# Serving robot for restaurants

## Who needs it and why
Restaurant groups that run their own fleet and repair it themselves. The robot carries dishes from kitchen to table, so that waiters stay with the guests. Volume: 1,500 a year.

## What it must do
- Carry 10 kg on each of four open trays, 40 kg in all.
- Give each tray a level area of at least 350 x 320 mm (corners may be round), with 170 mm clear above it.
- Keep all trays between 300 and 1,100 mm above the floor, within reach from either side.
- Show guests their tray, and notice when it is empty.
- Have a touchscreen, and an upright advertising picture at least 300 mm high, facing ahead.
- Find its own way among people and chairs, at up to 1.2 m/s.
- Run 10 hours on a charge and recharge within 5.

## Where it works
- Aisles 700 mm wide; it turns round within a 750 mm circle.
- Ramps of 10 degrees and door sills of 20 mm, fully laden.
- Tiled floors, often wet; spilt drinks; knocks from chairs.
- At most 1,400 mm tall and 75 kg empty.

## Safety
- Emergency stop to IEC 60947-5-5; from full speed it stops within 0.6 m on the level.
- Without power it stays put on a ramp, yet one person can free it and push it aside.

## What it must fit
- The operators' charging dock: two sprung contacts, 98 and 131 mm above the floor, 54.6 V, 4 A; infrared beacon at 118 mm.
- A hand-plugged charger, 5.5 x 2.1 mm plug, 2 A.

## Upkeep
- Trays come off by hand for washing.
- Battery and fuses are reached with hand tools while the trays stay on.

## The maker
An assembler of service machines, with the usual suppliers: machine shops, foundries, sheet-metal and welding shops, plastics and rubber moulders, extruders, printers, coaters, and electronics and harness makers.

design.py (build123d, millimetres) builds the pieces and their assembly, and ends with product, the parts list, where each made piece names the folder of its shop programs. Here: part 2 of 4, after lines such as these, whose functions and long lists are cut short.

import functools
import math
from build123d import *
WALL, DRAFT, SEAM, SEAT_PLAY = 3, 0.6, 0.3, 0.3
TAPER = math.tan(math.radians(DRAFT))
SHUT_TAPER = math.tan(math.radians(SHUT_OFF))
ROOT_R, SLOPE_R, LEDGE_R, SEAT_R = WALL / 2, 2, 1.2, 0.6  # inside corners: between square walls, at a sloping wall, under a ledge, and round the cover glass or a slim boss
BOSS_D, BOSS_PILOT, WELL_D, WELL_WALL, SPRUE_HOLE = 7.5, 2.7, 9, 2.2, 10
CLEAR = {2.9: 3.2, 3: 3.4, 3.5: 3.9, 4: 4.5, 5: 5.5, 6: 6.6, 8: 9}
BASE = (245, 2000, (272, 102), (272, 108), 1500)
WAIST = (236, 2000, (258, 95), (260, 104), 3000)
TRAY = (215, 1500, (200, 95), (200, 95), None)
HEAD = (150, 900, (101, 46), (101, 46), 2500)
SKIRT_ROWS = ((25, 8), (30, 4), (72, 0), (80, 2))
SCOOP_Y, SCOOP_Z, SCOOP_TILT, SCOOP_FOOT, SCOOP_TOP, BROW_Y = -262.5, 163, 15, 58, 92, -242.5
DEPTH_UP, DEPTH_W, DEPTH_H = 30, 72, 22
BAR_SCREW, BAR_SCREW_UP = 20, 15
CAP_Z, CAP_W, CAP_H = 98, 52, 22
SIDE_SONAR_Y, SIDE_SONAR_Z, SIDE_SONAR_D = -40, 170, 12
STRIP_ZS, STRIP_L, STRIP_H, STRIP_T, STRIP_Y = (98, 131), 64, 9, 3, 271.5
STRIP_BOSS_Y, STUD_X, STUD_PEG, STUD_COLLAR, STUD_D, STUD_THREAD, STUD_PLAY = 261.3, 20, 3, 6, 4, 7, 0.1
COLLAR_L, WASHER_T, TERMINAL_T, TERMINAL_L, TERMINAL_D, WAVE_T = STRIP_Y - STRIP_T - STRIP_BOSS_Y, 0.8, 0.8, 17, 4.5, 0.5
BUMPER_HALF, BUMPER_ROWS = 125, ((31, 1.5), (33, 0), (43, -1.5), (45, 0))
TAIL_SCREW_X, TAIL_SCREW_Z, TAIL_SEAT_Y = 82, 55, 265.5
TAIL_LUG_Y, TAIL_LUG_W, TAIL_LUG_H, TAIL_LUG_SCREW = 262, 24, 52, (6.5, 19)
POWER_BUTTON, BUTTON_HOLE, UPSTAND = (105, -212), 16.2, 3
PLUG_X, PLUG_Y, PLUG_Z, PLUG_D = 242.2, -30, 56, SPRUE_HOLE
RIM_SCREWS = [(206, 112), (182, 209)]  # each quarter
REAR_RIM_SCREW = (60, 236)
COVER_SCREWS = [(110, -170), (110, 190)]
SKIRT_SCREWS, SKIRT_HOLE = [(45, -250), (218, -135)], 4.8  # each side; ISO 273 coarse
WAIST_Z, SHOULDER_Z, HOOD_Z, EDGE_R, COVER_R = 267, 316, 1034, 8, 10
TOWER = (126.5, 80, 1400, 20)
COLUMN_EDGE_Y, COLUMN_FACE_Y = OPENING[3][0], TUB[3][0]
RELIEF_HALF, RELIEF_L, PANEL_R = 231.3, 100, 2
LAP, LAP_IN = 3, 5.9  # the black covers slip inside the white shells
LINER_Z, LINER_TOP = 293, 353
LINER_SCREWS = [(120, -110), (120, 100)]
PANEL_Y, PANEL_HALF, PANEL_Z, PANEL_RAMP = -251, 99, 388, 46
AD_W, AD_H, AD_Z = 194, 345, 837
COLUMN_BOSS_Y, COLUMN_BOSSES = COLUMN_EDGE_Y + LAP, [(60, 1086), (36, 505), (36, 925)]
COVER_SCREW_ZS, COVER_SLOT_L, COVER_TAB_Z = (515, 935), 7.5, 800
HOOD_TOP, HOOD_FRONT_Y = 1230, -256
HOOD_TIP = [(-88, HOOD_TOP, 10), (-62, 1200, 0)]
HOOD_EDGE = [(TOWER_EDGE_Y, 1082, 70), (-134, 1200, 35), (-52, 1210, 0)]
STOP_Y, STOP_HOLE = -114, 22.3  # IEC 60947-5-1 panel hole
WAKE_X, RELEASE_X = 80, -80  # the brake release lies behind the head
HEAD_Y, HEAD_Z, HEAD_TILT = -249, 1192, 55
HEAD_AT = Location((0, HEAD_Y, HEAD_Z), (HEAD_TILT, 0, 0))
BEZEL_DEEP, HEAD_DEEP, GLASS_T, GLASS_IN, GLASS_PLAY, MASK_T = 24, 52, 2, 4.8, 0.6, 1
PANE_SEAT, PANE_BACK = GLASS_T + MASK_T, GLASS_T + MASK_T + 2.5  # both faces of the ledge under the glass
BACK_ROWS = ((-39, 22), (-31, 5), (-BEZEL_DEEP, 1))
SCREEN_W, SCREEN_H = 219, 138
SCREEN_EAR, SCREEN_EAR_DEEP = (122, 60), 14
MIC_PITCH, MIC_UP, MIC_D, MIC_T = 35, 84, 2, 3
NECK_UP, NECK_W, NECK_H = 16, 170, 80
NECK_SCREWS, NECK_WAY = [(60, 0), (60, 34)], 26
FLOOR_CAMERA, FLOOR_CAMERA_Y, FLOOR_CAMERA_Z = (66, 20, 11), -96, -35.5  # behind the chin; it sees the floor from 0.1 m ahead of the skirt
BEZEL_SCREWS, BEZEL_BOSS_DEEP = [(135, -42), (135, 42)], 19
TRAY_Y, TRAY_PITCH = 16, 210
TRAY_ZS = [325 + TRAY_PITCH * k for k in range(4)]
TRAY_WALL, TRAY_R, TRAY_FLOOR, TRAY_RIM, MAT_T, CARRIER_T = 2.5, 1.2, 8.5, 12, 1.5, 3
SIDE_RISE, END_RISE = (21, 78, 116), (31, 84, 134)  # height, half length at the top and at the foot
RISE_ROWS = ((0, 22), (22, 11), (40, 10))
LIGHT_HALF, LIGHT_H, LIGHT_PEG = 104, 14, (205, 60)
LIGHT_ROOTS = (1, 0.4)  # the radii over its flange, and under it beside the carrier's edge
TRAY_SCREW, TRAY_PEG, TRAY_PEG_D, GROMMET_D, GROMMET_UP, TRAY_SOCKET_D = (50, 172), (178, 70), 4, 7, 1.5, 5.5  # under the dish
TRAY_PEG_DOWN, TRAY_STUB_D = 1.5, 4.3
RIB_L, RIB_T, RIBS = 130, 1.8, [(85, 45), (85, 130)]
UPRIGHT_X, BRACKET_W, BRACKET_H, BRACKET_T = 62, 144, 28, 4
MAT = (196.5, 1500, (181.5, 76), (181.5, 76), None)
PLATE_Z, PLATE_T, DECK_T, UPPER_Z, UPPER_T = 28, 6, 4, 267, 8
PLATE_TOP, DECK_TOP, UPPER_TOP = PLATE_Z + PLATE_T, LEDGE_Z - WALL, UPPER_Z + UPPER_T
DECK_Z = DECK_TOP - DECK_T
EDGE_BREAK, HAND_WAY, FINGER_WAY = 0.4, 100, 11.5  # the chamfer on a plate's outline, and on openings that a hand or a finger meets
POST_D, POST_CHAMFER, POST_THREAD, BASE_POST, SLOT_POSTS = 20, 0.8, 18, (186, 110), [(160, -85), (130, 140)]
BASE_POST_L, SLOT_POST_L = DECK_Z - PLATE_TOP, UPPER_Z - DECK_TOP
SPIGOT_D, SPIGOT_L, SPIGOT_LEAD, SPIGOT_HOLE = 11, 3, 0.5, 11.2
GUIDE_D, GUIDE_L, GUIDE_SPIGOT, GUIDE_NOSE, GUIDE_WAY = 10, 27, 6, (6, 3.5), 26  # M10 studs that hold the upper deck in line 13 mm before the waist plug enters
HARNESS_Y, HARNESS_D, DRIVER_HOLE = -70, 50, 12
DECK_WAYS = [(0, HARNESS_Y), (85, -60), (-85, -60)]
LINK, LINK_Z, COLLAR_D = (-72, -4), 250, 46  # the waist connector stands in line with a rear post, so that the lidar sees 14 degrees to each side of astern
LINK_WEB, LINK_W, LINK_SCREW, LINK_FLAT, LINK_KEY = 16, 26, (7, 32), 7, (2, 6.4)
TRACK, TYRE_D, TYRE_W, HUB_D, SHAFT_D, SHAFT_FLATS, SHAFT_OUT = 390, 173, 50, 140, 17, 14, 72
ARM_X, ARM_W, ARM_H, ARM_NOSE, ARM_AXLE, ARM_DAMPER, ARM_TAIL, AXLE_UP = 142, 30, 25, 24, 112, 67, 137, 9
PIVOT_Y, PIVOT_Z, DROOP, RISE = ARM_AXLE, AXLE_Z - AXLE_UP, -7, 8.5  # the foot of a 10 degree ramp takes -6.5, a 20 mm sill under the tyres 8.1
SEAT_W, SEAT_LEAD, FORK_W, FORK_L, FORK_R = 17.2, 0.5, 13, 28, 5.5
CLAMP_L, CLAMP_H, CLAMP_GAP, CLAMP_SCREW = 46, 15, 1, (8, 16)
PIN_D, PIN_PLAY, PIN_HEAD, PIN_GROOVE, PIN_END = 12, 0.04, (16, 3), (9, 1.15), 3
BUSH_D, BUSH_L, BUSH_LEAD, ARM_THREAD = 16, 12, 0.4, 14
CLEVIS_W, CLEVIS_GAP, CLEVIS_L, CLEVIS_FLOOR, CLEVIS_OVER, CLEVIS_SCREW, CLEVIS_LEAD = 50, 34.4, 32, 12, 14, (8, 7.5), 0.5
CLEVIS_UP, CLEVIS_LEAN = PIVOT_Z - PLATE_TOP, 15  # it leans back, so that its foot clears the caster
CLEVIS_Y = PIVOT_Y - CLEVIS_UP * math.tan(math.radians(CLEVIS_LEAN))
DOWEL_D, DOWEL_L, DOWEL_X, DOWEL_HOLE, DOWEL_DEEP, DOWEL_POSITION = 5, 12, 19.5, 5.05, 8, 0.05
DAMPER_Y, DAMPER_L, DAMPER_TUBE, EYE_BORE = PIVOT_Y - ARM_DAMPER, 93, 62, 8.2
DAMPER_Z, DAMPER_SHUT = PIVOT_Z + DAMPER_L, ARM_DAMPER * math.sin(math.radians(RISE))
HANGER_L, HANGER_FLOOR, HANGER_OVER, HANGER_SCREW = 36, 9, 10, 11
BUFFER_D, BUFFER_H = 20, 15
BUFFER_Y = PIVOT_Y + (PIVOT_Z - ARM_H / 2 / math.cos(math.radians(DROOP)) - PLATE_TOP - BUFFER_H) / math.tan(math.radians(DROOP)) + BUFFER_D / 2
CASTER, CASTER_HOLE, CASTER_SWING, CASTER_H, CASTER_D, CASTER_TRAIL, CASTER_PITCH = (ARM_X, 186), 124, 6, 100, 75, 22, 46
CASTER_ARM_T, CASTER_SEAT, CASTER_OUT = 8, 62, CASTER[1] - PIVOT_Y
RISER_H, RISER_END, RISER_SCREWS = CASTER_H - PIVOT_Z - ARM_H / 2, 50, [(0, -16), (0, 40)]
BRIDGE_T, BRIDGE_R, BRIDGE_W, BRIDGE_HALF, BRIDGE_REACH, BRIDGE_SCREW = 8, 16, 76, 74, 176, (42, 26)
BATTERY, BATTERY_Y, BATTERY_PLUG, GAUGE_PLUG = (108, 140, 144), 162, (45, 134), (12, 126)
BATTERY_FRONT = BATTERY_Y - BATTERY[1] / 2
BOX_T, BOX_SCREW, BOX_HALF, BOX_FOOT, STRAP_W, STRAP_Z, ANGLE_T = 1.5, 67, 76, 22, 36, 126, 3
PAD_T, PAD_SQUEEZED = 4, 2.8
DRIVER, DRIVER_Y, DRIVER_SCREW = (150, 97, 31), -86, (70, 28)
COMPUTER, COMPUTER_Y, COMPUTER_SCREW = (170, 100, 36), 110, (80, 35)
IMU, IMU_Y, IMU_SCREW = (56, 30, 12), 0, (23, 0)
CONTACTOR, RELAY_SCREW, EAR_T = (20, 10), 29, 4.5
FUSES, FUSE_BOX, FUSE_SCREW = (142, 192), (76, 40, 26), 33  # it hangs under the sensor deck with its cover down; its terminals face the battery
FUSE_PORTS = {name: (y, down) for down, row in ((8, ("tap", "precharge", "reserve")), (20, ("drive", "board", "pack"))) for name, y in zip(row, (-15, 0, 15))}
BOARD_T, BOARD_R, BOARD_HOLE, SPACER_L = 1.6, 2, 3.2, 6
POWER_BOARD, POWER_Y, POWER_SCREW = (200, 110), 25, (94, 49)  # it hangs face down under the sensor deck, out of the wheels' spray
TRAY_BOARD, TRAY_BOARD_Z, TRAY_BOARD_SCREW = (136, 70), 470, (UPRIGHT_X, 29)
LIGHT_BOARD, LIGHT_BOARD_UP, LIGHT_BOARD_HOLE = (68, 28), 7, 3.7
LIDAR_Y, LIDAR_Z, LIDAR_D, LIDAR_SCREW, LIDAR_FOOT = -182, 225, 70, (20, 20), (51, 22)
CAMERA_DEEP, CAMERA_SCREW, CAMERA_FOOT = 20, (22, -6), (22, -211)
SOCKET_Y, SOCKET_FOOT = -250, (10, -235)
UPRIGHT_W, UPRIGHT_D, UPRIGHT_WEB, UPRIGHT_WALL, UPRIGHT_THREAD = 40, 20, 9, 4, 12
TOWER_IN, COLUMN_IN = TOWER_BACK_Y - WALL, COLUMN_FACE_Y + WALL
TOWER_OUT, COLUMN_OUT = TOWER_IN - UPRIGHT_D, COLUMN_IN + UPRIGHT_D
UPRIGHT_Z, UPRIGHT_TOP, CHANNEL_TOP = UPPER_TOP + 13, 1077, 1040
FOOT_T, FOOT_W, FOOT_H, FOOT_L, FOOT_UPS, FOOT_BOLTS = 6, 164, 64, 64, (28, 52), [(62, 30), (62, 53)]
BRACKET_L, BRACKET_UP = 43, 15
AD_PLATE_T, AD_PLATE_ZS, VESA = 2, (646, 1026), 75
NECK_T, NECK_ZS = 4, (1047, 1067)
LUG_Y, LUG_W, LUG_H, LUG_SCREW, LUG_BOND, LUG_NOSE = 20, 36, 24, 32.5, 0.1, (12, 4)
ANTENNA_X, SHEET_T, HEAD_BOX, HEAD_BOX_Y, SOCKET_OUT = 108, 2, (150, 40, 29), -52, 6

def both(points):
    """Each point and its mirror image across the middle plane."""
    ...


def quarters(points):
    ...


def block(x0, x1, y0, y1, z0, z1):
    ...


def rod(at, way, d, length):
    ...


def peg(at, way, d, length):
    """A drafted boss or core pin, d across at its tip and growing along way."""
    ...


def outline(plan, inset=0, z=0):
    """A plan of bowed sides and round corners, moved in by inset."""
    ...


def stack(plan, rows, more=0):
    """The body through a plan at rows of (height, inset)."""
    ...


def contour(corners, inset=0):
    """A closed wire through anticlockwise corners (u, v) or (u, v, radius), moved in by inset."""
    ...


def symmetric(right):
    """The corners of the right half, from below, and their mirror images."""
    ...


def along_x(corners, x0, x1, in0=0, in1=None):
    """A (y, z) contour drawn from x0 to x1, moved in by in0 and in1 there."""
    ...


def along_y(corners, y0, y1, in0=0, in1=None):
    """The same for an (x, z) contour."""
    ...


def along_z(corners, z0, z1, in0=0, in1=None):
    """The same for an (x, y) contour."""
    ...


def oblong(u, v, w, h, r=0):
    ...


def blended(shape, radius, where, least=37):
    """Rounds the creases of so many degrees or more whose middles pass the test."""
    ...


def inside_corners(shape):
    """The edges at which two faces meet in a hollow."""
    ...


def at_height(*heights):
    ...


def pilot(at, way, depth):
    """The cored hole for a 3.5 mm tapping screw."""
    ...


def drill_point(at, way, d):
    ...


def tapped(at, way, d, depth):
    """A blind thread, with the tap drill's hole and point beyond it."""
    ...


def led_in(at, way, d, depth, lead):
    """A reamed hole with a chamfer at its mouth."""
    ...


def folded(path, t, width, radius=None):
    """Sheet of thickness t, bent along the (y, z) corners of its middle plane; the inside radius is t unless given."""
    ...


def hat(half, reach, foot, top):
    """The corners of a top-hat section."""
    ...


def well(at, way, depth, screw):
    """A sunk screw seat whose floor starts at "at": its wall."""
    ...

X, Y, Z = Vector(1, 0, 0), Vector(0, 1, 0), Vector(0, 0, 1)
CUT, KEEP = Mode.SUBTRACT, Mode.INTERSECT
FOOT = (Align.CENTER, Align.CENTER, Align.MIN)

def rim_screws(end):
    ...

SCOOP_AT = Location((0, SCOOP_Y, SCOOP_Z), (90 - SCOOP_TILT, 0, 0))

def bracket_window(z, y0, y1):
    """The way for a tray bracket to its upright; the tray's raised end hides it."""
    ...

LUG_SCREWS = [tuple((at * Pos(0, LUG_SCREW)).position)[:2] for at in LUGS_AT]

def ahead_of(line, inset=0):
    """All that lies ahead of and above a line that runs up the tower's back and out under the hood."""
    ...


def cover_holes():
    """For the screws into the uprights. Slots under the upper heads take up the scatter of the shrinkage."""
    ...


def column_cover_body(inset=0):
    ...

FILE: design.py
def make_column_cover():
    holes = cover_holes()
    with BuildPart() as cover:
        add(column_cover_body() & block(-200, 200, 0, COLUMN_EDGE_Y + LAP, LINER_TOP + SEAM, 1200))
        add(column_cover_body(WALL), mode=CUT)
        for x, z in both(COLUMN_BOSSES):
            wall, bore = well((x, COLUMN_BOSS_Y, z), -Y, COLUMN_BOSS_Y - COLUMN_FACE_Y, 3.5)
            add(wall & column_cover_body(1))
            add(bore, mode=CUT)
        fillet(inside_corners(cover.part).filter_by_position(Axis.Y, COLUMN_FACE_Y, COLUMN_FACE_Y + COVER_R), WELL_WALL / 2)
        add([bracket_window(z, COLUMN_FACE_Y - 1, COLUMN_FACE_Y + 5) for z in TRAY_ZS[1:]], mode=CUT)
        with BuildSketch(Plane.XZ.offset(1 - COLUMN_FACE_Y)):
            add(holes)
        extrude(amount=-WALL - 2, mode=CUT)
    return cover.part


# ---------------------------------------------------------------- Hood and head
def on_slope(depth, y=None, z=None):
    """The (y, z) at which a plane so deep behind the screen reaches that y or z."""
    p, rise = (HEAD_AT * Pos(0, 0, -depth)).position, math.tan(math.radians(HEAD_TILT))
    return (y, p.Z + (y - p.Y) * rise) if z is None else (p.Y + (z - p.Z) / rise, z)


def hood_body(inset=0):
    low, half = HOOD_Z - 30, TOWER[0]
    side_view = [(HOOD_FRONT_Y - 0.5, low), (HOOD_TIP[1][0], low), *HOOD_TIP[::-1], (*on_slope(HEAD_DEEP, z=HOOD_TOP), 35), (*on_slope(HEAD_DEEP, y=HOOD_FRONT_Y + 1), 80)]
    top_view = symmetric([(half - 300 * TAPER, -300), (half, 0)])
    body = along_x(side_view, -200, 200, inset) & along_z(top_view, low + 10, HOOD_Z + 250, inset - 20 * TAPER, inset + 250 * TAPER) & block(-200, 200, -300, -66.5, 0, 1300)
    body = blended(body, EDGE_R - inset, lambda p: abs(p.X) > 100 and p.Z > low + 11 and p.Y < -67)
    sunk = symmetric([(PANEL_HALF + 12, PANEL_Y - 12), (PANEL_HALF, PANEL_Y, PANEL_R)])
    return body - along_z(sunk, low, HOOD_Z + 120, 30 * TAPER - inset, -120 * TAPER - inset)


def hood_moulding():
    with BuildPart() as hood:
        add(hood_body() & block(-200, 200, -300, 0, HOOD_Z + 2 * SEAM, 1300))
        add(ahead_of(HOOD_EDGE), mode=KEEP)
        add(blended(hood_body(WALL), PANEL_R, lambda p: PANEL_HALF + 3 < abs(p.X) < PANEL_HALF + 12 and p.Y < PANEL_Y + WALL and p.Z > HOOD_Z), mode=CUT)
        add([rod((x, STOP_Y, HOOD_TOP - 5), Z, d, 10) for x, d in ((0, STOP_HOLE), (WAKE_X, BUTTON_HOLE), (RELEASE_X, BUTTON_HOLE))], mode=CUT)
    return hood.part


def make_hood():
    with BuildPart() as hood:
        add(hood_moulding())
        add([HEAD_AT * rod((x, y, -HEAD_DEEP - 5), Z, d, 10) for x, y, d in NECK_HOLES], mode=CUT)
    return hood.part


NECK_HOLES = [(x, y, CLEAR[4]) for x, y in both(NECK_SCREWS)] + [(0, NECK_WAY, 25)]


def make_head_bezel():
    with BuildPart() as bezel:
        add(stack(HEAD, ((-BEZEL_DEEP, 0), (-3, 0.5), (-1, 1.3), (0, 2.8))))
        add(along_x([(-HEAD[2][0] - 1.2, -BEZEL_DEEP), (-90, -BEZEL_DEEP), (-90, -4), (-HEAD[2][0] + 1.5, -4)], -105, 105) & stack(HEAD, ((-30, -1.4), (0, -0.8))))  # chin
        add(blended(stack(HEAD, ((-BEZEL_DEEP - 1, 2.7), (-PANE_BACK, 3.2))), LEDGE_R, at_height(-PANE_BACK)), mode=CUT)
        add(blended(stack(HEAD, ((-PANE_SEAT, GLASS_IN - GLASS_PLAY), (1, GLASS_IN - GLASS_PLAY - 0.1))), SEAT_R, at_height(-PANE_SEAT)), mode=CUT)
        with BuildSketch():
            RectangleRounded(SCREEN_W + 1, SCREEN_H + 1, 1)
            with Locations((0, MIC_UP)), GridLocations(MIC_PITCH, 0, 4, 1):
                Circle(MIC_D / 2)
        extrude(amount=-PANE_BACK - 1, mode=CUT)
        for x, y in both(BEZEL_SCREWS):
            add(peg((x, y, -BEZEL_BOSS_DEEP), Z, BOSS_D, BEZEL_BOSS_DEEP - PANE_BACK + 0.5))
            add(pilot((x, y, -BEZEL_BOSS_DEEP), Z, BEZEL_BOSS_DEEP - PANE_BACK + 0.5), mode=CUT)
        for x, y in quarters([SCREEN_EAR]):
            add(peg((x, y, -SCREEN_EAR_DEEP), Z, BOSS_D, SCREEN_EAR_DEEP - PANE_BACK + 0.5))
            add(pilot((x, y, -SCREEN_EAR_DEEP), Z, SCREEN_EAR_DEEP - PANE_BACK + 0.5), mode=CUT)
    return bezel.part


def head_back_body(inset=0):
    (z0, d0), (z1, d1), (z2, d2) = BACK_ROWS
    past = inset / WALL
    dish = stack(HEAD, ((z0 + inset, d0 + inset * 0.2), (z1 + inset * 0.75, d1 + inset * 0.7), (z2 + past, d2 + inset * 1.15 - past * 0.55)))
    blister = along_z(oblong(0, FLOOR_CAMERA_Y + 15.5, FLOOR_CAMERA[0] + 24, 30, 6), FLOOR_CAMERA_Z - WALL + inset, z2 - 1, inset, inset - 0.3)
    neck = along_z(oblong(0, NECK_UP, NECK_W, NECK_H, 14), inset - HEAD_DEEP, z0 + 5, inset, inset - 3)
    return blended(dish + neck, ROOT_R, at_height(inset - HEAD_DEEP if inset else z0)) + blister


def floor_window():
    return along_z(oblong(0, FLOOR_CAMERA_Y - 12, FLOOR_CAMERA[0] + 2 * SEAT_PLAY, 36), FLOOR_CAMERA_Z, 1 - BEZEL_DEEP, 0, (FLOOR_CAMERA_Z + BEZEL_DEEP - 1) * SHUT_TAPER)


def make_head_back():
    with BuildPart() as back:
        add(head_back_body())
        add([head_back_body(WALL), floor_window()], mode=CUT)
        for x, y in both(BEZEL_SCREWS):
            wall, bore = well((x, y, -BEZEL_BOSS_DEEP), -Z, 24, 3.5)
            add(wall & head_back_body(1) + block(-200, 200, -99, 99, -BEZEL_DEEP - 1, 0))
            add(bore, mode=CUT)
        add([rod((x, y, -HEAD_DEEP - 1), Z, d, 6) for x, y, d in NECK_HOLES], mode=CUT)
    return back.part


def make_screen_mask():
    """Black closed-cell foam tape: it is the dark border, and seals the glass to the bezel all round and about each microphone."""
    with BuildPart() as mask:
        with BuildSketch():
            add(Face(outline(HEAD, GLASS_IN)))
            RectangleRounded(SCREEN_W + 0.6, SCREEN_H + 0.6, 0.5, mode=CUT)
            with Locations((0, MIC_UP)), GridLocations(MIC_PITCH, 0, 4, 1):
                Circle(1.5, mode=CUT)
        extrude(amount=MASK_T)
    return mask.part


# ---------------------------------------------------------------- Trays
def rises(inset=0):
    """The raised stretches of a tray's rim: over the lights, and where it meets tower and column."""
    (side_h, side_top, side_foot), (end_h, end_top, end_foot) = SIDE_RISE, END_RISE
    sides = along_x(symmetric([(side_foot + 12, -6), (side_top, side_h, 14)]), -230, 230, inset)
    ends = along_y(symmetric([(end_foot + 10, -6), (end_top, end_h, 24)]), -215, 215, inset)
    floor = TRAY_FLOOR - 3 * inset
    return (sides + ends) - blended(stack(TRAY, RISE_ROWS, -inset) & block(-230, 230, -215, 215, floor, 50), TRAY_R, at_height(floor))


def light_notch(x0, x1, inset=0):
    return along_x(symmetric([(LIGHT_HALF + 0.8, -10), (LIGHT_HALF, 6, 3), (LIGHT_HALF - 20, LIGHT_H, 12)]), x0, x1, inset)


def end_notch(y0, y1):
    return along_y(symmetric([(BRACKET_W / 2 + 3, -10), (BRACKET_W / 2 + 1, BRACKET_H - 2, 2)]), y0, y1)


def tray_room(inset=TRAY_WALL):
    """The hollow under the floor, and a pocket under each raised stretch of the rim."""
    rows, roof = ((-1, 0), (39, 1.2)), TRAY_FLOOR - inset
    hollow = blended(block(-230, 230, -215, 215, -8, roof) & stack(TRAY, rows, inset), TRAY_R, at_height(roof))
    pockets = rises(inset) & (stack(TRAY, rows, inset + 0.2) & block(-230, 230, -215, 215, CARRIER_T, 50))
    return hollow + [blended(pocket, TRAY_R, lambda p: p.Z > CARRIER_T + 0.1) for pocket in pockets.solids()]


RIB_SECTION = symmetric([(RIB_T / 2 - 0.1, CARRIER_T), (RIB_T / 2, TRAY_FLOOR - TRAY_WALL, TRAY_R / 2), (RIB_T, TRAY_FLOOR - TRAY_WALL), (RIB_T, TRAY_FLOOR - 1)])


@functools.cache
def make_tray():
    """A closed dish. Its pegs stand in the carrier's grommets, and it pulls off for washing."""
    with BuildPart() as tray:
        add(block(-230, 230, -215, 215, -8, TRAY_RIM))
        add(stack(TRAY, ((TRAY_FLOOR, 6), (TRAY_RIM + 1, 2.6))), mode=CUT)
        fillet(inside_corners(tray.part), TRAY_R)
        add(rises())
        add(stack(TRAY, ((0, 0), (40, 1.2))), mode=KEEP)
        add(tray_room(), mode=CUT)
        for side in (1, -1):
            add([light_notch(side * 207, side * 230), end_notch(side * 195, side * 215)], mode=CUT)
        rib = Solid.extrude(Face(Plane.YZ.offset(-RIB_L / 2) * contour(RIB_SECTION)), X * RIB_L)  # the ribs stand on the carrier
        add([Pos(x, y) * rib for x, y in quarters(RIBS)])
        r, seat = TRAY_PEG_D / 2, CARRIER_T + GROMMET_UP
        pin = turned([(0, -TRAY_PEG_DOWN), (r - 0.6, -TRAY_PEG_DOWN), (r, 1 - TRAY_PEG_DOWN), (r + 0.06, seat), (r + 1.4, seat), (r + 1.5, TRAY_FLOOR - 2), (0, TRAY_FLOOR - 2)])
        add([Pos(x, y) * pin for x, y in quarters([TRAY_PEG])])
        add(peg((0, 0, -TRAY_PEG_DOWN), Z, TRAY_STUB_D, TRAY_FLOOR))  # the stub of the sprue, through a hole in the carrier
    return tray.part


@functools.cache
def make_tray_light():
    """An opal bar; its pegs stand in the carrier and the tray's rim closes over it."""
    with BuildPart() as light:
        add(light_notch(190, 230, 0.1) & stack(TRAY, ((0, 0), (40, 1.2))))
        add(stack(TRAY, ((-1, 2.5), (CARRIER_T + 1, 2.6), (20, 2.3))) - block(LIGHT_PEG[0] - 3, 230, -72, 72, CARRIER_T, CARRIER_T + 2), mode=CUT)
        for z, r in zip((CARRIER_T + 2, CARRIER_T), LIGHT_ROOTS):
            fillet(inside_corners(light.part).filter_by_position(Axis.Z, z - 0.1, z + 0.1), r)
        add([peg((LIGHT_PEG[0], y, 0.4), Z, 2.8, CARRIER_T) for y in (LIGHT_PEG[1], -LIGHT_PEG[1])])
    return light.part


def make_mat():
    with BuildPart() as mat:
        with BuildSketch():
            add(Face(outline(MAT)))
        extrude(amount=MAT_T)
    return mat.part


@functools.cache
def make_tray_carrier():
    with BuildPart() as carrier:
        with BuildSketch():
            add(Face(outline(TRAY, 3)))
            for places, d in ((quarters([TRAY_SCREW]), CLEAR[4]), (quarters([TRAY_PEG]) + [(0, 0)], GROMMET_D), (quarters([LIGHT_PEG]), 3.2)):
                with Locations(*places):
                    Circle(d / 2, mode=CUT)
        extrude(amount=CARRIER_T)
    return carrier.part


BRACKET_PATH = [(BRACKET_T / 2, BRACKET_H - BRACKET_T), (BRACKET_T / 2, -BRACKET_T / 2), (BRACKET_L, -BRACKET_T / 2)]


@functools.cache
def make_tray_bracket():
    with BuildPart() as bracket:
        add(folded(BRACKET_PATH, BRACKET_T, BRACKET_W))
        with BuildSketch(Plane.XZ):
            with Locations(*both([(UPRIGHT_X, BRACKET_UP)])):
                Circle(CLEAR[5] / 2)
            with Locations((0, BRACKET_UP)):  # for the tray's socket
                Circle(TRAY_SOCKET_D / 2)
        extrude(amount=-BRACKET_T, mode=CUT)
        with Locations(*both([(TRAY_SCREW[0], TRAY_Y - TRAY_SCREW[1] - TOWER_IN)])):
            Hole(4 / 2)
    return bracket.part


# ---------------------------------------------------------------- Chassis
def around(centres, corner):
    """The four corners of a hole pattern about each centre."""
    return [(x + a, y + b) for x, y in centres for a, b in dict.fromkeys(quarters([corner]))]


BRIDGE_SCREWS = around([(0, -CASTER[1])], BRIDGE_SCREW)
CONTACTOR_SCREWS, FUSE_SCREWS = around([CONTACTOR], (0, RELAY_SCREW)), around([FUSES], (0, FUSE_SCREW))
POWER_HOLES = [*quarters([POWER_SCREW]), (0, -POWER_SCREW[1]), (0, 31)]
POWER_SCREWS = [(x, POWER_Y + y) for x, y in POWER_HOLES]
BOX_SCREWS = both([(BOX_SCREW, BATTERY_FRONT - BOX_FOOT)])
TAIL_LUG_SCREWS = around(both([(TAIL_SCREW_X, TAIL_LUG_Y - TAIL_LUG_SCREW[1])]), (TAIL_LUG_SCREW[0], 0))
LINK_SCREWS = around([(LINK[0] - LINK_SCREW[1], LINK[1])], (0, LINK_SCREW[0]))
DOWELS = around(both([(ARM_X, CLEVIS_Y)]), (DOWEL_X, 0))
CLEVIS_SCREWS = around(both([(ARM_X, CLEVIS_Y)]), CLEVIS_SCREW)
HANGER_SCREWS = around(both([(ARM_X, DAMPER_Y)]), (0, HANGER_SCREW))
FOOT_SCREWS = [(x, y0 - end * y) for end, y0 in ((-1, TOWER_OUT), (1, COLUMN_OUT)) for x, y in both(FOOT_BOLTS)]


def handled_edges(plate, way):
    """The outline and the openings that are wider than way, on both faces."""
    return [edge for face in plate.faces().filter_by(Axis.Z) for wire in face.wires() if wire.length > math.pi * way for edge in wire.edges()]


def make_bottom_plate():
    holes = [(CASTER_HOLE, both([(CASTER[0], -CASTER[1])])), (SPIGOT_HOLE, quarters([BASE_POST])), (CLEAR[6], CLEVIS_SCREWS + BRIDGE_SCREWS), (DOWEL_D, DOWELS),
             (DRIVER_HOLE, quarters(RIM_SCREWS[:1]) + both([REAR_RIM_SCREW])), (6, both([(ARM_X, BUFFER_Y)])), (5, BOX_SCREWS),
             (4, both([*SKIRT_SCREWS, SOCKET_FOOT]) + around([(0, DRIVER_Y)], DRIVER_SCREW) + CONTACTOR_SCREWS + TAIL_LUG_SCREWS)]
    with BuildPart() as plate:
        with BuildSketch():
            add(Face(outline(BASE, 10.5)))
            with Locations(*both([(TRACK / 2 + 20, 0)])):
                RectangleRounded(TYRE_W + 56, 168, 8, mode=CUT)
            with Locations(*both([(CASTER[0], CASTER[1] - CASTER_SWING / 2)])):  # the rear casters swing forward as they drop
                SlotCenterToCenter(CASTER_SWING, CASTER_HOLE, rotation=90, mode=CUT)
            for d, places in holes:
                with Locations(*places):
                    Circle(d / 2, mode=CUT)
        extrude(amount=PLATE_T)
        chamfer(handled_edges(plate, FINGER_WAY), EDGE_BREAK)
    return plate.part


def make_sensor_deck():
    holes = {HARNESS_D: DECK_WAYS, SPIGOT_HOLE: quarters([BASE_POST]) + both(SLOT_POSTS), CLEAR[5]: HANGER_SCREWS, CLEAR[4]: rim_screws(-1) + rim_screws(1), 3: POWER_SCREWS,
             4: both([*COVER_SCREWS, CAMERA_FOOT]) + around([(0, LIDAR_Y)], LIDAR_FOOT) + around([(0, COMPUTER_Y)], COMPUTER_SCREW) + around([(0, IMU_Y)], IMU_SCREW) + LINK_SCREWS + FUSE_SCREWS}
    with BuildPart() as deck:
        with BuildSketch():
            add(Face(outline(BASE, 14)))
            with Locations(*both([(TRACK / 2 + 20, 0)])):
                RectangleRounded(TYRE_W + 56, 96, 8, mode=CUT)
            with Locations((0, -262)):  # room for the sensors in the fascia
                Rectangle(2 * BASE[0], 80, mode=CUT)
            for d, places in holes.items():
                with Locations(*places):
                    Circle(d / 2, mode=CUT)
        extrude(amount=DECK_T)
    return deck.part


def d_hole():
    """The panel hole that clocks a half of the waist connector by its flat, toward +x."""
    with BuildSketch() as hole:
        Circle(BUTTON_HOLE / 2)
        with Locations((LINK_FLAT + 0.1, 0)):
            Rectangle(BUTTON_HOLE, BUTTON_HOLE, align=(Align.MIN, Align.CENTER), mode=CUT)
    return hole.sketch


def make_upper_deck():
    holes, clocked = {SPIGOT_HOLE: both(SLOT_POSTS), 6: FOOT_SCREWS, 4: both(LINER_SCREWS) + LUG_SCREWS}, Pos(LINK) * d_hole()
    with BuildPart() as deck:
        with BuildSketch():
            add(Face(outline(WAIST, 10.5)))
            add(clocked, mode=CUT)
            for d, places in holes.items():
                with Locations(*places):
                    Circle(d / 2, mode=CUT)
        extrude(amount=UPPER_T)
        chamfer(handled_edges(deck, HAND_WAY), EDGE_BREAK)
    return deck.part

@functools.cache
def post(length, top_spigot):
    """A spigot at each end locates it in its plate; the lower one is tapped."""
    with BuildPart() as pillar:
        Cylinder(POST_D / 2, length, align=FOOT)
        chamfer(pillar.edges().filter_by(GeomType.CIRCLE), POST_CHAMFER)
        with Locations((0, 0, -SPIGOT_L)):
            Cylinder(SPIGOT_D / 2, SPIGOT_L + length + top_spigot, align=FOOT)
        rims = pillar.edges().filter_by(GeomType.CIRCLE).sort_by(Axis.Z)
        chamfer([rims[0], rims[-1]], SPIGOT_LEAD)
        add(tapped((0, 0, -SPIGOT_L), Z, 8, POST_THREAD), mode=CUT)
    return pillar.part


def make_base_post():
    with BuildPart() as pillar:
        add(post(BASE_POST_L, SPIGOT_L))
        add(tapped((0, 0, BASE_POST_L + SPIGOT_L), -Z, 8, POST_THREAD), mode=CUT)
    return pillar.part


def make_slot_post():
    tip = SLOT_POST_L + GUIDE_L
    with BuildPart() as pillar:
        add(post(SLOT_POST_L, GUIDE_SPIGOT))
        add(turned([(0, SLOT_POST_L), (GUIDE_D / 2, SLOT_POST_L), (GUIDE_D / 2, tip - GUIDE_NOSE[1]), (GUIDE_NOSE[0] / 2, tip), (0, tip)]))
    return pillar.part


BRIDGE_PATH = hat(BRIDGE_HALF, BRIDGE_REACH, CASTER_H - PLATE_TOP + BRIDGE_T / 2, BRIDGE_T / 2)


def make_caster_bridge():
    with BuildPart() as bridge:
        add(folded(BRIDGE_PATH, BRIDGE_T, BRIDGE_W, BRIDGE_R))
        with Locations(*around([(0, CASTER[0]), (0, -CASTER[0])], (CASTER_PITCH / 2,) * 2), *quarters([BRIDGE_SCREW[::-1]])):
            Hole(6 / 2)
    return bridge.part


@functools.cache
def make_swing_arm():
    """Its y runs from the pivot to the axle."""
    with BuildPart() as arm:
        with BuildSketch(Plane.XZ.offset(ARM_NOSE)):
            Rectangle(ARM_W, ARM_H)
        extrude(amount=-ARM_NOSE - ARM_TAIL)
        with BuildSketch(Plane.YZ):
            Circle(BUSH_D / 2)
            with Locations((ARM_DAMPER, 0)):
                Circle(EYE_BORE / 2)
            with Locations((ARM_AXLE, AXLE_UP)):  # seat for the flats of the motor's shaft
                Rectangle(SEAT_W, SHAFT_FLATS)
        extrude(amount=ARM_W, both=True, mode=CUT)
        chamfer(arm.edges().filter_by(GeomType.CIRCLE).filter_by(lambda e: e.radius > EYE_BORE / 2 + 1), BUSH_LEAD)
        chamfer(arm.edges().filter_by(Axis.X).group_by(Axis.Z)[-1].filter_by_position(Axis.Y, ARM_AXLE - SEAT_W, ARM_AXLE + SEAT_W), SEAT_LEAD)
        with BuildSketch():  # slot for the damper's eye
            with Locations((0, ARM_DAMPER)):
                RectangleRounded(FORK_W, FORK_L, FORK_R)
        extrude(amount=ARM_H, both=True, mode=CUT)
        add([tapped((x, y, ARM_H / 2), -Z, 6, ARM_THREAD) for x, y in around([(0, ARM_AXLE)], CLAMP_SCREW)], mode=CUT)
        add([tapped((x, y, ARM_H / 2), -Z, 8, ARM_THREAD) for x, y in RISER_SCREWS], mode=CUT)
    return arm.part


def make_caster_riser():
    with BuildPart() as riser:
        with Locations((0, (RISER_END - ARM_NOSE) / 2)):
            Box(ARM_W, ARM_NOSE + RISER_END, RISER_H, align=FOOT)
        with Locations(*RISER_SCREWS):
            Hole(CLEAR[8] / 2)
    return riser.part


@functools.cache
def make_caster_arm():
    """The rocker's rear half; y = 0 lies over the pivot."""
    half = CASTER_SEAT / 2
    with BuildPart() as arm:
        with BuildSketch():
            add(Face(contour(symmetric([(half, -CASTER_OUT - half, 6), (half, RISER_SCREWS[0][1], 20), (ARM_W / 2, RISER_END, 6)]))))
            for places, d in ((around([(0, -CASTER_OUT)], (CASTER_PITCH / 2,) * 2), 6), (RISER_SCREWS, CLEAR[8])):
                with Locations(*places):
                    Circle(d / 2, mode=CUT)
        extrude(amount=CASTER_ARM_T)
    return arm.part


CLAMP_SEAT = AXLE_UP + SHAFT_FLATS / 2 - ARM_H / 2 - CLAMP_GAP


def make_axle_clamp():
    with BuildPart() as clamp:
        Box(ARM_W, CLAMP_L, CLAMP_H, align=FOOT)
        Box(ARM_W, SEAT_W, CLAMP_SEAT, align=FOOT, mode=CUT)
        with Locations(*quarters([CLAMP_SCREW])):
            Hole(CLEAR[6] / 2)
    return clamp.part


def fork_section(width, gap, floor, height):
    return symmetric([(width / 2, 0, 1), (width / 2, height, 1), (gap / 2, height, 1), (gap / 2, floor, 2)])


HANGER_UP = DECK_Z - DAMPER_Z
CLEVIS_SECTION = fork_section(CLEVIS_W, CLEVIS_GAP, CLEVIS_FLOOR, CLEVIS_UP + CLEVIS_OVER)
HANGER_SECTION = fork_section(ARM_W, FORK_W, HANGER_FLOOR, HANGER_UP + HANGER_OVER)


def make_pivot_clevis():
    with BuildPart() as clevis:
        extrude(Plane.XZ * Face(contour(CLEVIS_SECTION)), 2 * CLEVIS_L, both=True)
        for end, keep in ((-1, Keep.TOP), (1, Keep.BOTTOM)):
            split(bisect_by=Plane((0, end * CLEVIS_L / 2, 0), z_dir=Y.rotate(Axis.X, -CLEVIS_LEAN)), keep=keep)
        for side in (1, -1):
            add(led_in((side * CLEVIS_W / 2, PIVOT_Y - CLEVIS_Y, CLEVIS_UP), X * -side, PIN_D, CLEVIS_W / 2, CLEVIS_LEAD), mode=CUT)
            add(led_in((side * DOWEL_X, 0, 0), Z, DOWEL_HOLE, DOWEL_DEEP, CLEVIS_LEAD), mode=CUT)
            add(drill_point((side * DOWEL_X, 0, DOWEL_DEEP), Z, DOWEL_D - 0.2), mode=CUT)
        with Locations(*quarters([CLEVIS_SCREW])):
            Hole(6 / 2)
    return clevis.part


def make_damper_clevis():
    with BuildPart() as clevis:
        extrude(Plane.XZ * Face(contour(HANGER_SECTION)), HANGER_L / 2, both=True)
        add(rod((-ARM_W, 0, HANGER_UP), X, EYE_BORE, 2 * ARM_W), mode=CUT)
        with Locations((0, HANGER_SCREW), (0, -HANGER_SCREW)):
            Hole(5 / 2)
    return clevis.part


PIN_GRIP = CLEVIS_W + 0.5
PIN_L = PIN_GRIP + PIN_GROOVE[1] + PIN_END


def make_pivot_pin():
    r, head, groove, past = (PIN_D - PIN_PLAY) / 2, PIN_HEAD[0] / 2, PIN_GROOVE[0] / 2, PIN_GRIP + PIN_GROOVE[1]
    with BuildPart() as pin:
        with BuildSketch(Plane.XZ):
            Polygon((0, -PIN_HEAD[1]), (head, -PIN_HEAD[1]), (head, 0), (r, 0), (r, PIN_GRIP), (groove, PIN_GRIP), (groove, past), (r, past), (r, PIN_L - 1), (r - 1, PIN_L), (0, PIN_L), align=None)
        revolve(axis=Axis.Z)
    return pin.part


def angle(t, height, foot):
    """The corners of an angle whose outer faces lie on y = 0 and z = 0."""
    return [(t / 2, height), (t / 2, t / 2), (foot, t / 2)]


BOX_PATH = angle(ANGLE_T, STRAP_Z + STRAP_W / 2 - PLATE_TOP, BOX_FOOT + 9)
STRAP_PATH = hat(BATTERY[0] / 2 + 1.25, BOX_HALF, BOX_T / 2, BATTERY[1] + PAD_SQUEEZED + BOX_T / 2)


def make_battery_bracket():
    """The pack slides in over the bottom plate until it meets this, and the strap draws it tight."""
    with BuildPart() as bracket:
        add(folded(BOX_PATH, ANGLE_T, 2 * BOX_HALF))
        add([rod((x, -1, z), Y, 5, ANGLE_T + 2) for x, z in both([(BOX_SCREW, STRAP_Z - PLATE_TOP)])], mode=CUT)
        with Locations(*both([(BOX_SCREW, BOX_FOOT)])):
            Hole(CLEAR[5] / 2)
    return bracket.part


def make_battery_strap():
    with BuildPart() as strap:
        add(folded(STRAP_PATH, BOX_T, STRAP_W))
        with Locations((0, BOX_SCREW), (0, -BOX_SCREW)):
            Hole(CLEAR[5] / 2)
    return strap.part


def make_battery_pad():
    with BuildPart() as pad:
        with BuildSketch():
            RectangleRounded(BATTERY[0] - 14, STRAP_W - 2, 4)
        extrude(amount=PAD_T)
    return pad.part


LIDAR_PATH = hat(LIDAR_D / 2 + 3, LIDAR_FOOT[0] + 8, SHEET_T / 2, LIDAR_Z - DECK_TOP - SHEET_T / 2)


def make_lidar_bracket():
    with BuildPart() as bracket:
        add(folded(LIDAR_PATH, SHEET_T, 66))
        for corner, d in ((LIDAR_FOOT[::-1], CLEAR[4]), (LIDAR_SCREW, CLEAR[3])):
            with Locations(*quarters([corner])):
                Hole(d / 2)
    return bracket.part


CAMERA_AT = SCOOP_AT * Pos(0, DEPTH_UP)
CAMERA_LOW = (CAMERA_AT * Pos(0, -13, -CAMERA_DEEP - BOX_T / 2)).position
CAMERA_BEND_Z = DECK_TOP + BOX_T / 2
CAMERA_PATH = [(CAMERA_LOW.Y, CAMERA_LOW.Z), (CAMERA_LOW.Y + (CAMERA_BEND_Z - CAMERA_LOW.Z) * math.tan(math.radians(SCOOP_TILT)), CAMERA_BEND_Z), (CAMERA_FOOT[1] + 10, CAMERA_BEND_Z)]


def make_camera_bracket():
    with BuildPart() as bracket:
        add(folded(CAMERA_PATH, BOX_T, 60))
        add([rod((x, y, DECK_TOP - 1), Z, CLEAR[4], 4) for x, y in both([CAMERA_FOOT])], mode=CUT)
        add([CAMERA_AT * rod((x, y, -CAMERA_DEEP - 3), Z, CLEAR[3], 4) for x, y in both([CAMERA_SCREW])], mode=CUT)
    return bracket.part


SOCKET_PATH = [(SHEET_T / 2, CAP_Z - PLATE_TOP + 13), (SHEET_T / 2, SHEET_T / 2), (SOCKET_FOOT[1] - SOCKET_Y + 9, SHEET_T / 2)]


def make_socket_bracket():
    with BuildPart() as bracket:
        add(folded(SOCKET_PATH, SHEET_T, 36))
        add(rod((0, -1, CAP_Z - PLATE_TOP), Y, 8.3, 4), mode=CUT)  # panel hole of a 5.5 x 2.1 socket
        with Locations(*both([(SOCKET_FOOT[0], SOCKET_FOOT[1] - SOCKET_Y)])):
            Hole(CLEAR[4] / 2)
    return bracket.part


def make_charging_strip():
    with BuildPart() as strip:
        with BuildSketch():
            SlotOverall(STRIP_L, STRIP_H)
            with Locations(*both([(STUD_X, 0)])):
                Circle((STUD_PEG + STUD_PLAY) / 2, mode=CUT)
        extrude(amount=STRIP_T)
    return strip.part


def make_strip_stud():
    """Its peg is silver-soldered into the strip. Its collar reaches through the shell, so that nut and terminal are tightened on brass alone."""
    tip = COLLAR_L + STUD_THREAD
    with BuildPart() as stud:
        with BuildSketch(Plane.XZ):
            Polygon((0, -STRIP_T), (STUD_PEG / 2, -STRIP_T), (STUD_PEG / 2, 0), (STUD_COLLAR / 2, 0), (STUD_COLLAR / 2, COLLAR_L), (STUD_D / 2, COLLAR_L),
                    (STUD_D / 2, tip - 0.5), (STUD_D / 2 - 0.5, tip), (0, tip), align=None)
        revolve(axis=Axis.Z)
    return stud.part


TAIL_LUG_PATH = angle(ANGLE_T, TAIL_LUG_H, TAIL_LUG_SCREW[1] + 8)


def make_skirt_lug():
    with BuildPart() as lug:
        add(folded(TAIL_LUG_PATH, ANGLE_T, TAIL_LUG_W))
        add(rod((0, -1, TAIL_SCREW_Z - PLATE_TOP), Y, 4, ANGLE_T + 2), mode=CUT)
        with Locations(*both([TAIL_LUG_SCREW])):
            Hole(CLEAR[4] / 2)
    return lug.part


LINK_UP = LINK_Z - DECK_TOP - SHEET_T / 2
LINK_PATH = [(-LINK_SCREW[1] - 8, SHEET_T / 2), (-LINK_WEB, SHEET_T / 2), (-LINK_WEB, LINK_UP), (LINK_W / 2, LINK_UP)]


def make_waist_bracket():
    clocked = d_hole().rotate(Axis.Z, 90)
    with BuildPart() as bracket:
        add(folded(LINK_PATH, SHEET_T, LINK_W))
        extrude(clocked, LINK_UP + SHEET_T, dir=Z, mode=CUT)
        with Locations(*both([(LINK_SCREW[0], -LINK_SCREW[1])])):
            Hole(CLEAR[4] / 2)
    return bracket.part


# ---------------------------------------------------------------- Upper frame
FOOT_PATH = [(-FOOT_T / 2, FOOT_H), (-FOOT_T / 2, FOOT_T / 2), (FOOT_L, FOOT_T / 2)]


def make_foot_bracket():
    with BuildPart() as foot:
        add(folded(FOOT_PATH, FOOT_T, FOOT_W))
        add([rod((x, 1, z), -Y, CLEAR[5], FOOT_T + 2) for x, z in both([(UPRIGHT_X, z) for z in FOOT_UPS])], mode=CUT)
        with Locations(*both(FOOT_BOLTS)):
            Hole(CLEAR[6] / 2)
    return foot.part


LUG_PATH = [*angle(SHEET_T, LUG_H, LUG_SCREW + 9), (LUG_SCREW + 9 + LUG_NOSE[0], SHEET_T / 2 + LUG_NOSE[1])]  # its nose rides up onto the deck


def make_waist_lug():
    with BuildPart() as lug:
        add(folded(LUG_PATH, SHEET_T, LUG_W))
        with Locations((0, LUG_SCREW)):
            Hole(CLEAR[5] / 2)
    return lug.part


# An upright's y runs from its outer face toward the trays. Threads: (y of the face, height, size)
TRAY_SIDE_THREADS = [(UPRIGHT_D, z, 5) for z in (*(z + BRACKET_UP for z in TRAY_ZS), *COVER_SCREW_ZS)] + [(0, UPPER_TOP + z, 5) for z in FOOT_UPS]
UPRIGHT_THREADS = TRAY_SIDE_THREADS + [(0, z, 5) for z in (*AD_PLATE_ZS, *NECK_ZS)] + [(0, TRAY_BOARD_Z + way * TRAY_BOARD_SCREW[1], 3) for way in (1, -1)]
UPRIGHT_VOID = (UPRIGHT_W - UPRIGHT_WEB) / 2 - UPRIGHT_WALL
UPRIGHT_SECTION = oblong(0, UPRIGHT_D / 2, UPRIGHT_W, UPRIGHT_D, 1.5)
UPRIGHT_VOIDS = [oblong(side * (UPRIGHT_WEB + UPRIGHT_VOID) / 2, UPRIGHT_D / 2, UPRIGHT_VOID, UPRIGHT_D - 2 * UPRIGHT_WALL, 1.5) for side in (1, -1)]
LEG_IN, LEG_OUT = UPRIGHT_X - UPRIGHT_WEB / 2, UPRIGHT_X + UPRIGHT_WEB / 2
CHANNEL_SECTION = symmetric([(LEG_IN, UPRIGHT_D - UPRIGHT_WEB / 2, 2), (LEG_IN, 0, 1), (LEG_OUT, 0, 1), (LEG_OUT, UPRIGHT_D, 1)])
CHANNEL_HOLES, CHANNEL_HOLE_D = [(x, z) for x, z in both(COLUMN_BOSSES) if z < CHANNEL_TOP], 16


def make_tower_upright():
    with BuildPart() as upright:
        with BuildSketch():
            add(Face(contour(UPRIGHT_SECTION)))
            add([Face(contour(void)) for void in UPRIGHT_VOIDS], mode=CUT)
        extrude(amount=UPRIGHT_TOP - UPRIGHT_Z)
        add([tapped((0, y, z - UPRIGHT_Z), -Y if y else Y, d, UPRIGHT_THREAD) for y, z, d in UPRIGHT_THREADS], mode=CUT)
    return upright.part


def make_column_upright():
    with BuildPart() as channel:
        with BuildSketch():
            add(Face(contour(CHANNEL_SECTION)))
        extrude(amount=CHANNEL_TOP - UPRIGHT_Z)
        add([tapped((x, y, z - UPRIGHT_Z), -Y if y else Y, d, UPRIGHT_THREAD) for y, z, d in TRAY_SIDE_THREADS for x in (UPRIGHT_X, -UPRIGHT_X)], mode=CUT)
        add([rod((x, 0, z - UPRIGHT_Z), Y, CHANNEL_HOLE_D, UPRIGHT_D) for x, z in CHANNEL_HOLES], mode=CUT)
    return channel.part


def make_display_plate():
    with BuildPart() as plate:
        with BuildSketch():
            with Locations((0, sum(AD_PLATE_ZS) / 2 - AD_Z)):
                RectangleRounded(2 * UPRIGHT_X + 30, AD_PLATE_ZS[1] - AD_PLATE_ZS[0] + 18, 5)
            with GridLocations(0, 230, 1, 2):
                RectangleRounded(84, 110, 10, mode=CUT)
            with GridLocations(VESA, VESA, 2, 2):  # VESA 75
                Circle(CLEAR[4] / 2, mode=CUT)
            with Locations(*both([(UPRIGHT_X, z - AD_Z) for z in AD_PLATE_ZS])):
                Circle(CLEAR[5] / 2, mode=CUT)
        extrude(amount=AD_PLATE_T)
    return plate.part


NECK_DEEP, NECK_Y = HEAD_DEEP + WALL + NECK_T / 2, TOWER_OUT - NECK_T / 2
NECK_PATH = [(NECK_Y, NECK_ZS[0] - 10), on_slope(NECK_DEEP, y=NECK_Y), on_slope(NECK_DEEP, z=1198)]


def make_head_bracket():
    with BuildPart() as bracket:
        add(folded(NECK_PATH, NECK_T, 150))
        add([rod((x, TOWER_OUT + 1, z), -Y, CLEAR[5], NECK_T + 2) for x, z in both([(UPRIGHT_X, z) for z in NECK_ZS])], mode=CUT)
        add([HEAD_AT * rod((x, y, -NECK_DEEP - NECK_T), Z, 4 if x else d + 7, 2 * NECK_T) for x, y, d in NECK_HOLES], mode=CUT)  # the leads touch only plastic
    return bracket.part


def bare_board(size, holes, d, up=0):
    with BuildPart() as board:
        with BuildSketch():
            with Locations((0, up)):
                RectangleRounded(*size, BOARD_R)
            with Locations(*holes):
                Circle(d / 2, mode=CUT)
        extrude(amount=BOARD_T)
    return board.part


def make_power_board():
    return bare_board(POWER_BOARD, POWER_HOLES, BOARD_HOLE)


def make_tray_board():
    return bare_board(TRAY_BOARD, quarters([TRAY_BOARD_SCREW]), BOARD_HOLE)


def make_light_board():
    return bare_board(LIGHT_BOARD, both([(BAR_SCREW, BAR_SCREW_UP)]), LIGHT_BOARD_HOLE, LIGHT_BOARD_UP)


# ---------------------------------------------------------------- Bought units
def turned(corners):
    """A solid of revolution about z through anticlockwise (radius, z) corners."""
    with BuildPart() as body:
        revolve(Plane.XZ * Face(contour(corners)), Axis.Z)
    return body.part


def ring(bore, d, z0, z1):
    return turned([(bore / 2, z0), (d / 2, z0), (d / 2, z1), (bore / 2, z1)])


@functools.cache
def make_hub_stator():
    """The fixed hollow shaft with its flats, and the 27-slot stator; z points outboard."""
    with BuildPart() as stator:
        with BuildSketch():
            Circle(59)
            with PolarLocations(52, 27):
                Rectangle(16, 3, mode=CUT)
        extrude(amount=10, both=True)
        add([rod((0, 0, -12), Z, 22, 24), rod((0, 0, -SHAFT_OUT), Z, SHAFT_D, SHAFT_OUT + 22)])
        add([block(side * SHAFT_FLATS / 2, side * 10, -10, 10, -SHAFT_OUT, ARM_X + ARM_W / 2 - TRACK / 2) for side in (1, -1)], mode=CUT)  # their shoulder bears on the arm
        add(rod((0, 0, -SHAFT_OUT), Z, 8, SHAFT_OUT - 10), mode=CUT)
    return stator.part


def make_hub_brake():
    """The fixed magnet housing of the spring-applied brake; its disc lies inside the hub."""
    return turned([(SHAFT_D / 2, -37), (35, -37), (35, -29), (52, -29, 2), (52, -20), (32, -20), (32, -26), (SHAFT_D / 2, -26)])


@functools.cache
def make_hub_rotor():
    r = HUB_D / 2
    with BuildPart() as rotor:
        add(turned([(9, -25), (24, -25), (30, -19), (r - 12, -19), (r - 10, -22), (r, -22), (r, 22), (r - 10, 22), (r - 12, 19), (30, 19), (24, 25), (0, 25), (0, 23), (15, 23), (15, 22),
                    (17.5, 22), (17.5, 12), (59.6, 12), (59.6, -12), (17.5, -12), (17.5, -22), (15, -22), (15, -23), (9, -23)]))
        with Locations((0, 0, -22)), PolarLocations(r - 5, 6):
            Cylinder(3.5, 4)
    return rotor.part


@functools.cache
def make_tyre():
    r, half = TYRE_D / 2, TYRE_W / 2
    with BuildPart() as tyre:
        add(turned([(HUB_D / 2, -half), (r, -half, 9), (r, half, 9), (HUB_D / 2, half)]))
        add([ring(TYRE_D - 5, TYRE_D + 2, z - 1, z + 1) for z in (-13, -5, 5, 13)], mode=CUT)
    return tyre.part


def make_pivot_bush():
    return turned([(PIN_D / 2, 2 - BUSH_L), (BUSH_D / 2 - 0.4, 2 - BUSH_L), (BUSH_D / 2, 3 - BUSH_L), (BUSH_D / 2, 0), (10, 0), (10, 2), (PIN_D / 2, 2)])


def make_buffer():
    return turned([(0, -PLATE_T), (3, -PLATE_T), (3, 0), (BUFFER_D / 2, 0), (BUFFER_D / 2, BUFFER_H), (0, BUFFER_H)])


def damper_end(corners):
    with BuildPart() as end:
        add(turned(corners))
        add(rod((0.2 - FORK_W / 2, 0, 0), X, 15, FORK_W - 0.4))
        add(rod((-FORK_W, 0, 0), X, EYE_BORE, 2 * FORK_W), mode=CUT)
    return end.part


def make_damper_body():
    end = -DAMPER_TUBE
    return damper_end([(3.05, end), (8, end), (8, -14), (6, -14), (6, -5), (0, -5), (0, -16), (4.6, -16), (4.6, end + 3), (3.05, end + 3)])


def make_damper_rod():
    bump = DAMPER_L - DAMPER_TUBE - DAMPER_SHUT
    return damper_end([(0, 5), (5, 5), (5, 16), (7, 16), (7, bump), (3, bump), (3, 52), (4.5, 52), (4.5, 55), (0, 55)])


@functools.cache
def make_caster_plate():
    with BuildPart() as plate:
        with BuildSketch():
            RectangleRounded(60, 60, 6)
            with GridLocations(CASTER_PITCH, CASTER_PITCH, 2, 2):
                Circle(CLEAR[6] / 2, mode=CUT)
        extrude(amount=-3)
        add(turned([(0, -17), (8, -17), (8, -15), (5, -15), (5, -8), (23, -8), (23, -3), (0, -3)]))
    return plate.part


CASTER_AXLE = CASTER_D / 2 - CASTER_H


@functools.cache
def make_caster_fork():
    cheek = [(-14, -10), (-14, -22, 10), (CASTER_TRAIL - 6, CASTER_AXLE - 10, 8), (CASTER_TRAIL + 12, CASTER_AXLE - 10, 8), (CASTER_TRAIL + 2, -24, 10), (14, -10)]
    with BuildPart() as fork:
        add(ring(10.1, 44, -14.95, -8.05))
        add([along_x(cheek, x, x + 2) for x in (-16, 14)])
        add(rod((-17, CASTER_TRAIL, CASTER_AXLE), X, 8, 34))
        add([rod((side * 16, CASTER_TRAIL, CASTER_AXLE), X * side, 13, 1.5) for side in (1, -1)])
    return fork.part


@functools.cache
def make_caster_wheel():
    half = [(4.05, -13.9), (10, -13.9), (12, -9), (26, -9), (28, -12.5), (CASTER_D / 2, -12.5, 6)]
    return turned(half + [(c[0], -c[1], *c[2:]) for c in half[::-1]])


def socket(at, way, w, h):
    """A keyed socket that stands out of a case."""
    place = Plane(at, x_dir=Y if way.X else X, z_dir=way)
    return place * (block(-w / 2, w / 2, -h / 2, h / 2, -1, SOCKET_OUT) + block(-1, 1, h / 2, h / 2 + 1, 2, SOCKET_OUT))


def cased(size, screw, sockets, fins=0):
    """A case on a base with screw ears at both ends."""
    w, d, h = size
    with BuildPart() as case:
        with BuildSketch():
            RectangleRounded(w, d, 3)
            with Locations(*around([(0, 0)], screw)):
                Circle(CLEAR[4] / 2, mode=CUT)
        extrude(amount=EAR_T)
        with BuildSketch():
            RectangleRounded(2 * screw[0] - 12, d, 2)
        extrude(amount=h)
        if fins:
            with Locations((0, -d / 4, h)), GridLocations(8, 0, fins, 1):
                Box(4, d * 0.75, 8, mode=CUT)
        add([socket(*s) for s in sockets])
    return case.part


def make_battery():
    with BuildPart() as battery:
        Box(*BATTERY, align=FOOT)
        fillet(battery.edges().filter_by(Axis.Z), 6)
        add([socket((BATTERY[0] / 2, *BATTERY_PLUG), X, 16, 9), socket((BATTERY[0] / 2, *GAUGE_PLUG), X, 10, 6)])  # XT60, and the gauge's socket, on the side of the fuses
    return battery.part


def make_motor_driver():
    return cased(DRIVER, DRIVER_SCREW, [((x, DRIVER_PORT_Y, DRIVER[2]), Z, w, 10) for x, w in DRIVER_PORTS.values()], 15)


PORT_ROWS = {9: {"network": -60, "right side": -40, "inertial": 0, "depth": 40, "left side": 60},
             22: {"right front": -60, "camera": -40, "driver": -20, "link": 0, "supply": 20, "lidar": 40, "left front": 60}}
COMPUTER_PORTS = {name: (x, up) for up, row in PORT_ROWS.items() for name, x in row.items()}
DRIVER_PORTS, DRIVER_PORT_Y = {"right": (-52, 20), "supply": (-27, 16), "bus": (-7, 10), "stop": (11, 12), "brake": (30, 10), "left": (52, 20)}, 30
RELAY_PITCH, RJ45, USB_A = 14, (16, 13), (14, 7)


def make_computer():
    return cased(COMPUTER, COMPUTER_SCREW, [((x, -COMPUTER[1] / 2, up), -Y, *(RJ45 if name == "network" else USB_A)) for name, (x, up) in COMPUTER_PORTS.items()], 17)


def make_inertial_sensor():
    return cased(IMU, IMU_SCREW, [((0, IMU[1] / 2, COMPUTER_PORTS["inertial"][1]), Y, 10, 5)])


def make_contactor():
    return cased((68, 30, 36), (RELAY_SCREW, 0), [((x, 0, 36), Z, 9, 9) for x in (-RELAY_PITCH, 0, RELAY_PITCH)])


def make_fuse_holder():
    return cased(FUSE_BOX, (FUSE_SCREW, 0), [((-y, FUSE_BOX[1] / 2, down), Y, 9, 8) for y, down in FUSE_PORTS.values()])


def make_lidar():
    r = LIDAR_D / 2
    with BuildPart() as lidar:
        add(turned([(0, 0), (r, 0), (r, 18), (r - 2, 18), (r - 4, 40, 3), (0, 40)]))
        add(socket((0, r - 0.5, 5.5), Y, 12, 6))
        add([rod((x, y, 0), Z, 3, 6) for x, y in quarters([LIDAR_SCREW])], mode=CUT)
    return lidar.part


def make_depth_camera():
    with BuildPart() as camera:
        with BuildSketch():
            RectangleRounded(DEPTH_W - 0.6, DEPTH_H - 2, 3)
        extrude(amount=-CAMERA_DEEP)
        add([rod((x, 0, -0.8), Z, d, 1) for x, d in ((-17, 7), (-6, 9), (14, 4), (26, 7))], mode=CUT)
        add([rod((x, y, -CAMERA_DEEP), Z, 3, 6) for x, y in both([CAMERA_SCREW])], mode=CUT)
        add(socket((DEPTH_W / 2 - 0.3, 0, -13), X, 9, 5))
    return camera.part


def make_floor_camera():
    """It looks along -y."""
    w, d, h = FLOOR_CAMERA
    with BuildPart() as camera:
        add(Pos(0, d / 2) * slab(w, d, h))
        add([rod((x, 0, h / 2), Y, lens, 0.8) for x, lens in ((-24, 7), (0, 5), (24, 7))], mode=CUT)
        add(socket((w / 2, d - 6, h / 2 + 2), X, 9, 4))
    return camera.part


def make_bumper():
    with BuildPart() as bumper:
        add(stack(BASE, BUMPER_ROWS) & along_z(oblong(0, -280, 2 * BUMPER_HALF, 80), 0, 100))
        add(stack(BASE, SKIRT_ROWS), mode=CUT)
    return bumper.part


def barrel(d, length, flange):
    """A sensor that looks along z through a wall."""
    r = d / 2
    return turned([(0, -length - 7), (r - 2, -length - 7), (r - 2, -length - 2), (r + flange, -length - 2), (r + flange, -length), (r, -length), (r, 0), (r - 2, 0), (r - 2.5, -1), (r - 3.5, -1), (r - 4, -0.3), (0, -0.3)])


def make_side_sonar():
    r = SIDE_SONAR_D / 2
    return turned([(0, -11), (r - 0.5, -11), (r, -10), (r, 0), (r - 1.5, 0), (r - 2, -0.6), (0, -0.6)])


def make_blanking_plug():
    r = PLUG_D / 2
    return turned([(0, -WALL - 2), *barbed(r, WALL), (r + 2, 0), (r + 1.5, 1.6), (0, 1.6)])


def barbed(r, panel):
    """The side of a stem that snaps through a panel."""
    return [(r - 0.5, -panel - 2), (r + 0.5, -panel - 0.1), (r, -panel - 0.1), (r, 0)]


def make_stud_cap():
    r = GUIDE_WAY / 2
    return turned([(r - 2, -WALL - 2), *barbed(r, WALL), (r + 2, 0), (r + 1.5, 1.6), (r - 1, 3.5), (0, 3.5), (0, 2), (r - 2, 2, 1)])


def make_well_plug():
    r = WELL_D / 2 + 0.8
    return turned([(0, -5), (r - 1, -5), (r, -3), (r, 0), (r + 2, 0), (r + 1.5, 1.6), (0, 1.6)])


def make_tray_grommet():
    r, bore = GROMMET_D / 2, TRAY_PEG_D / 2 - 0.2
    return turned([(bore, -CARRIER_T - 2), *barbed(r, CARRIER_T), (r + 1.5, 0), (r + 1.5, GROMMET_UP), (bore + 0.6, GROMMET_UP), (bore, GROMMET_UP - 0.6)])


def make_tray_socket():
    r = TRAY_SOCKET_D / 2
    return turned([(0, -BRACKET_T - 2), *barbed(r, BRACKET_T), (r + 1.5, 0), (r + 1.5, 1.5), (r, 3), (0, 3)])


def make_waist_socket():
    """Its keyway lies opposite the flat on its thread."""
    wide, reach = LINK_KEY
    with BuildPart() as body:
        add(turned([(0, -14), (8, -14), (8, 0), (10, 0), (10, 4), (7.1, 4), (5.6, 2.5), (5.6, -6.2), (0, -6.2)]))
        add([block(LINK_FLAT, 9, -9, 9, -14, 0), block(-reach - 0.2, 0, -wide / 2 - 0.3, wide / 2 + 0.3, -6.2, 4)], mode=CUT)
    return body.part
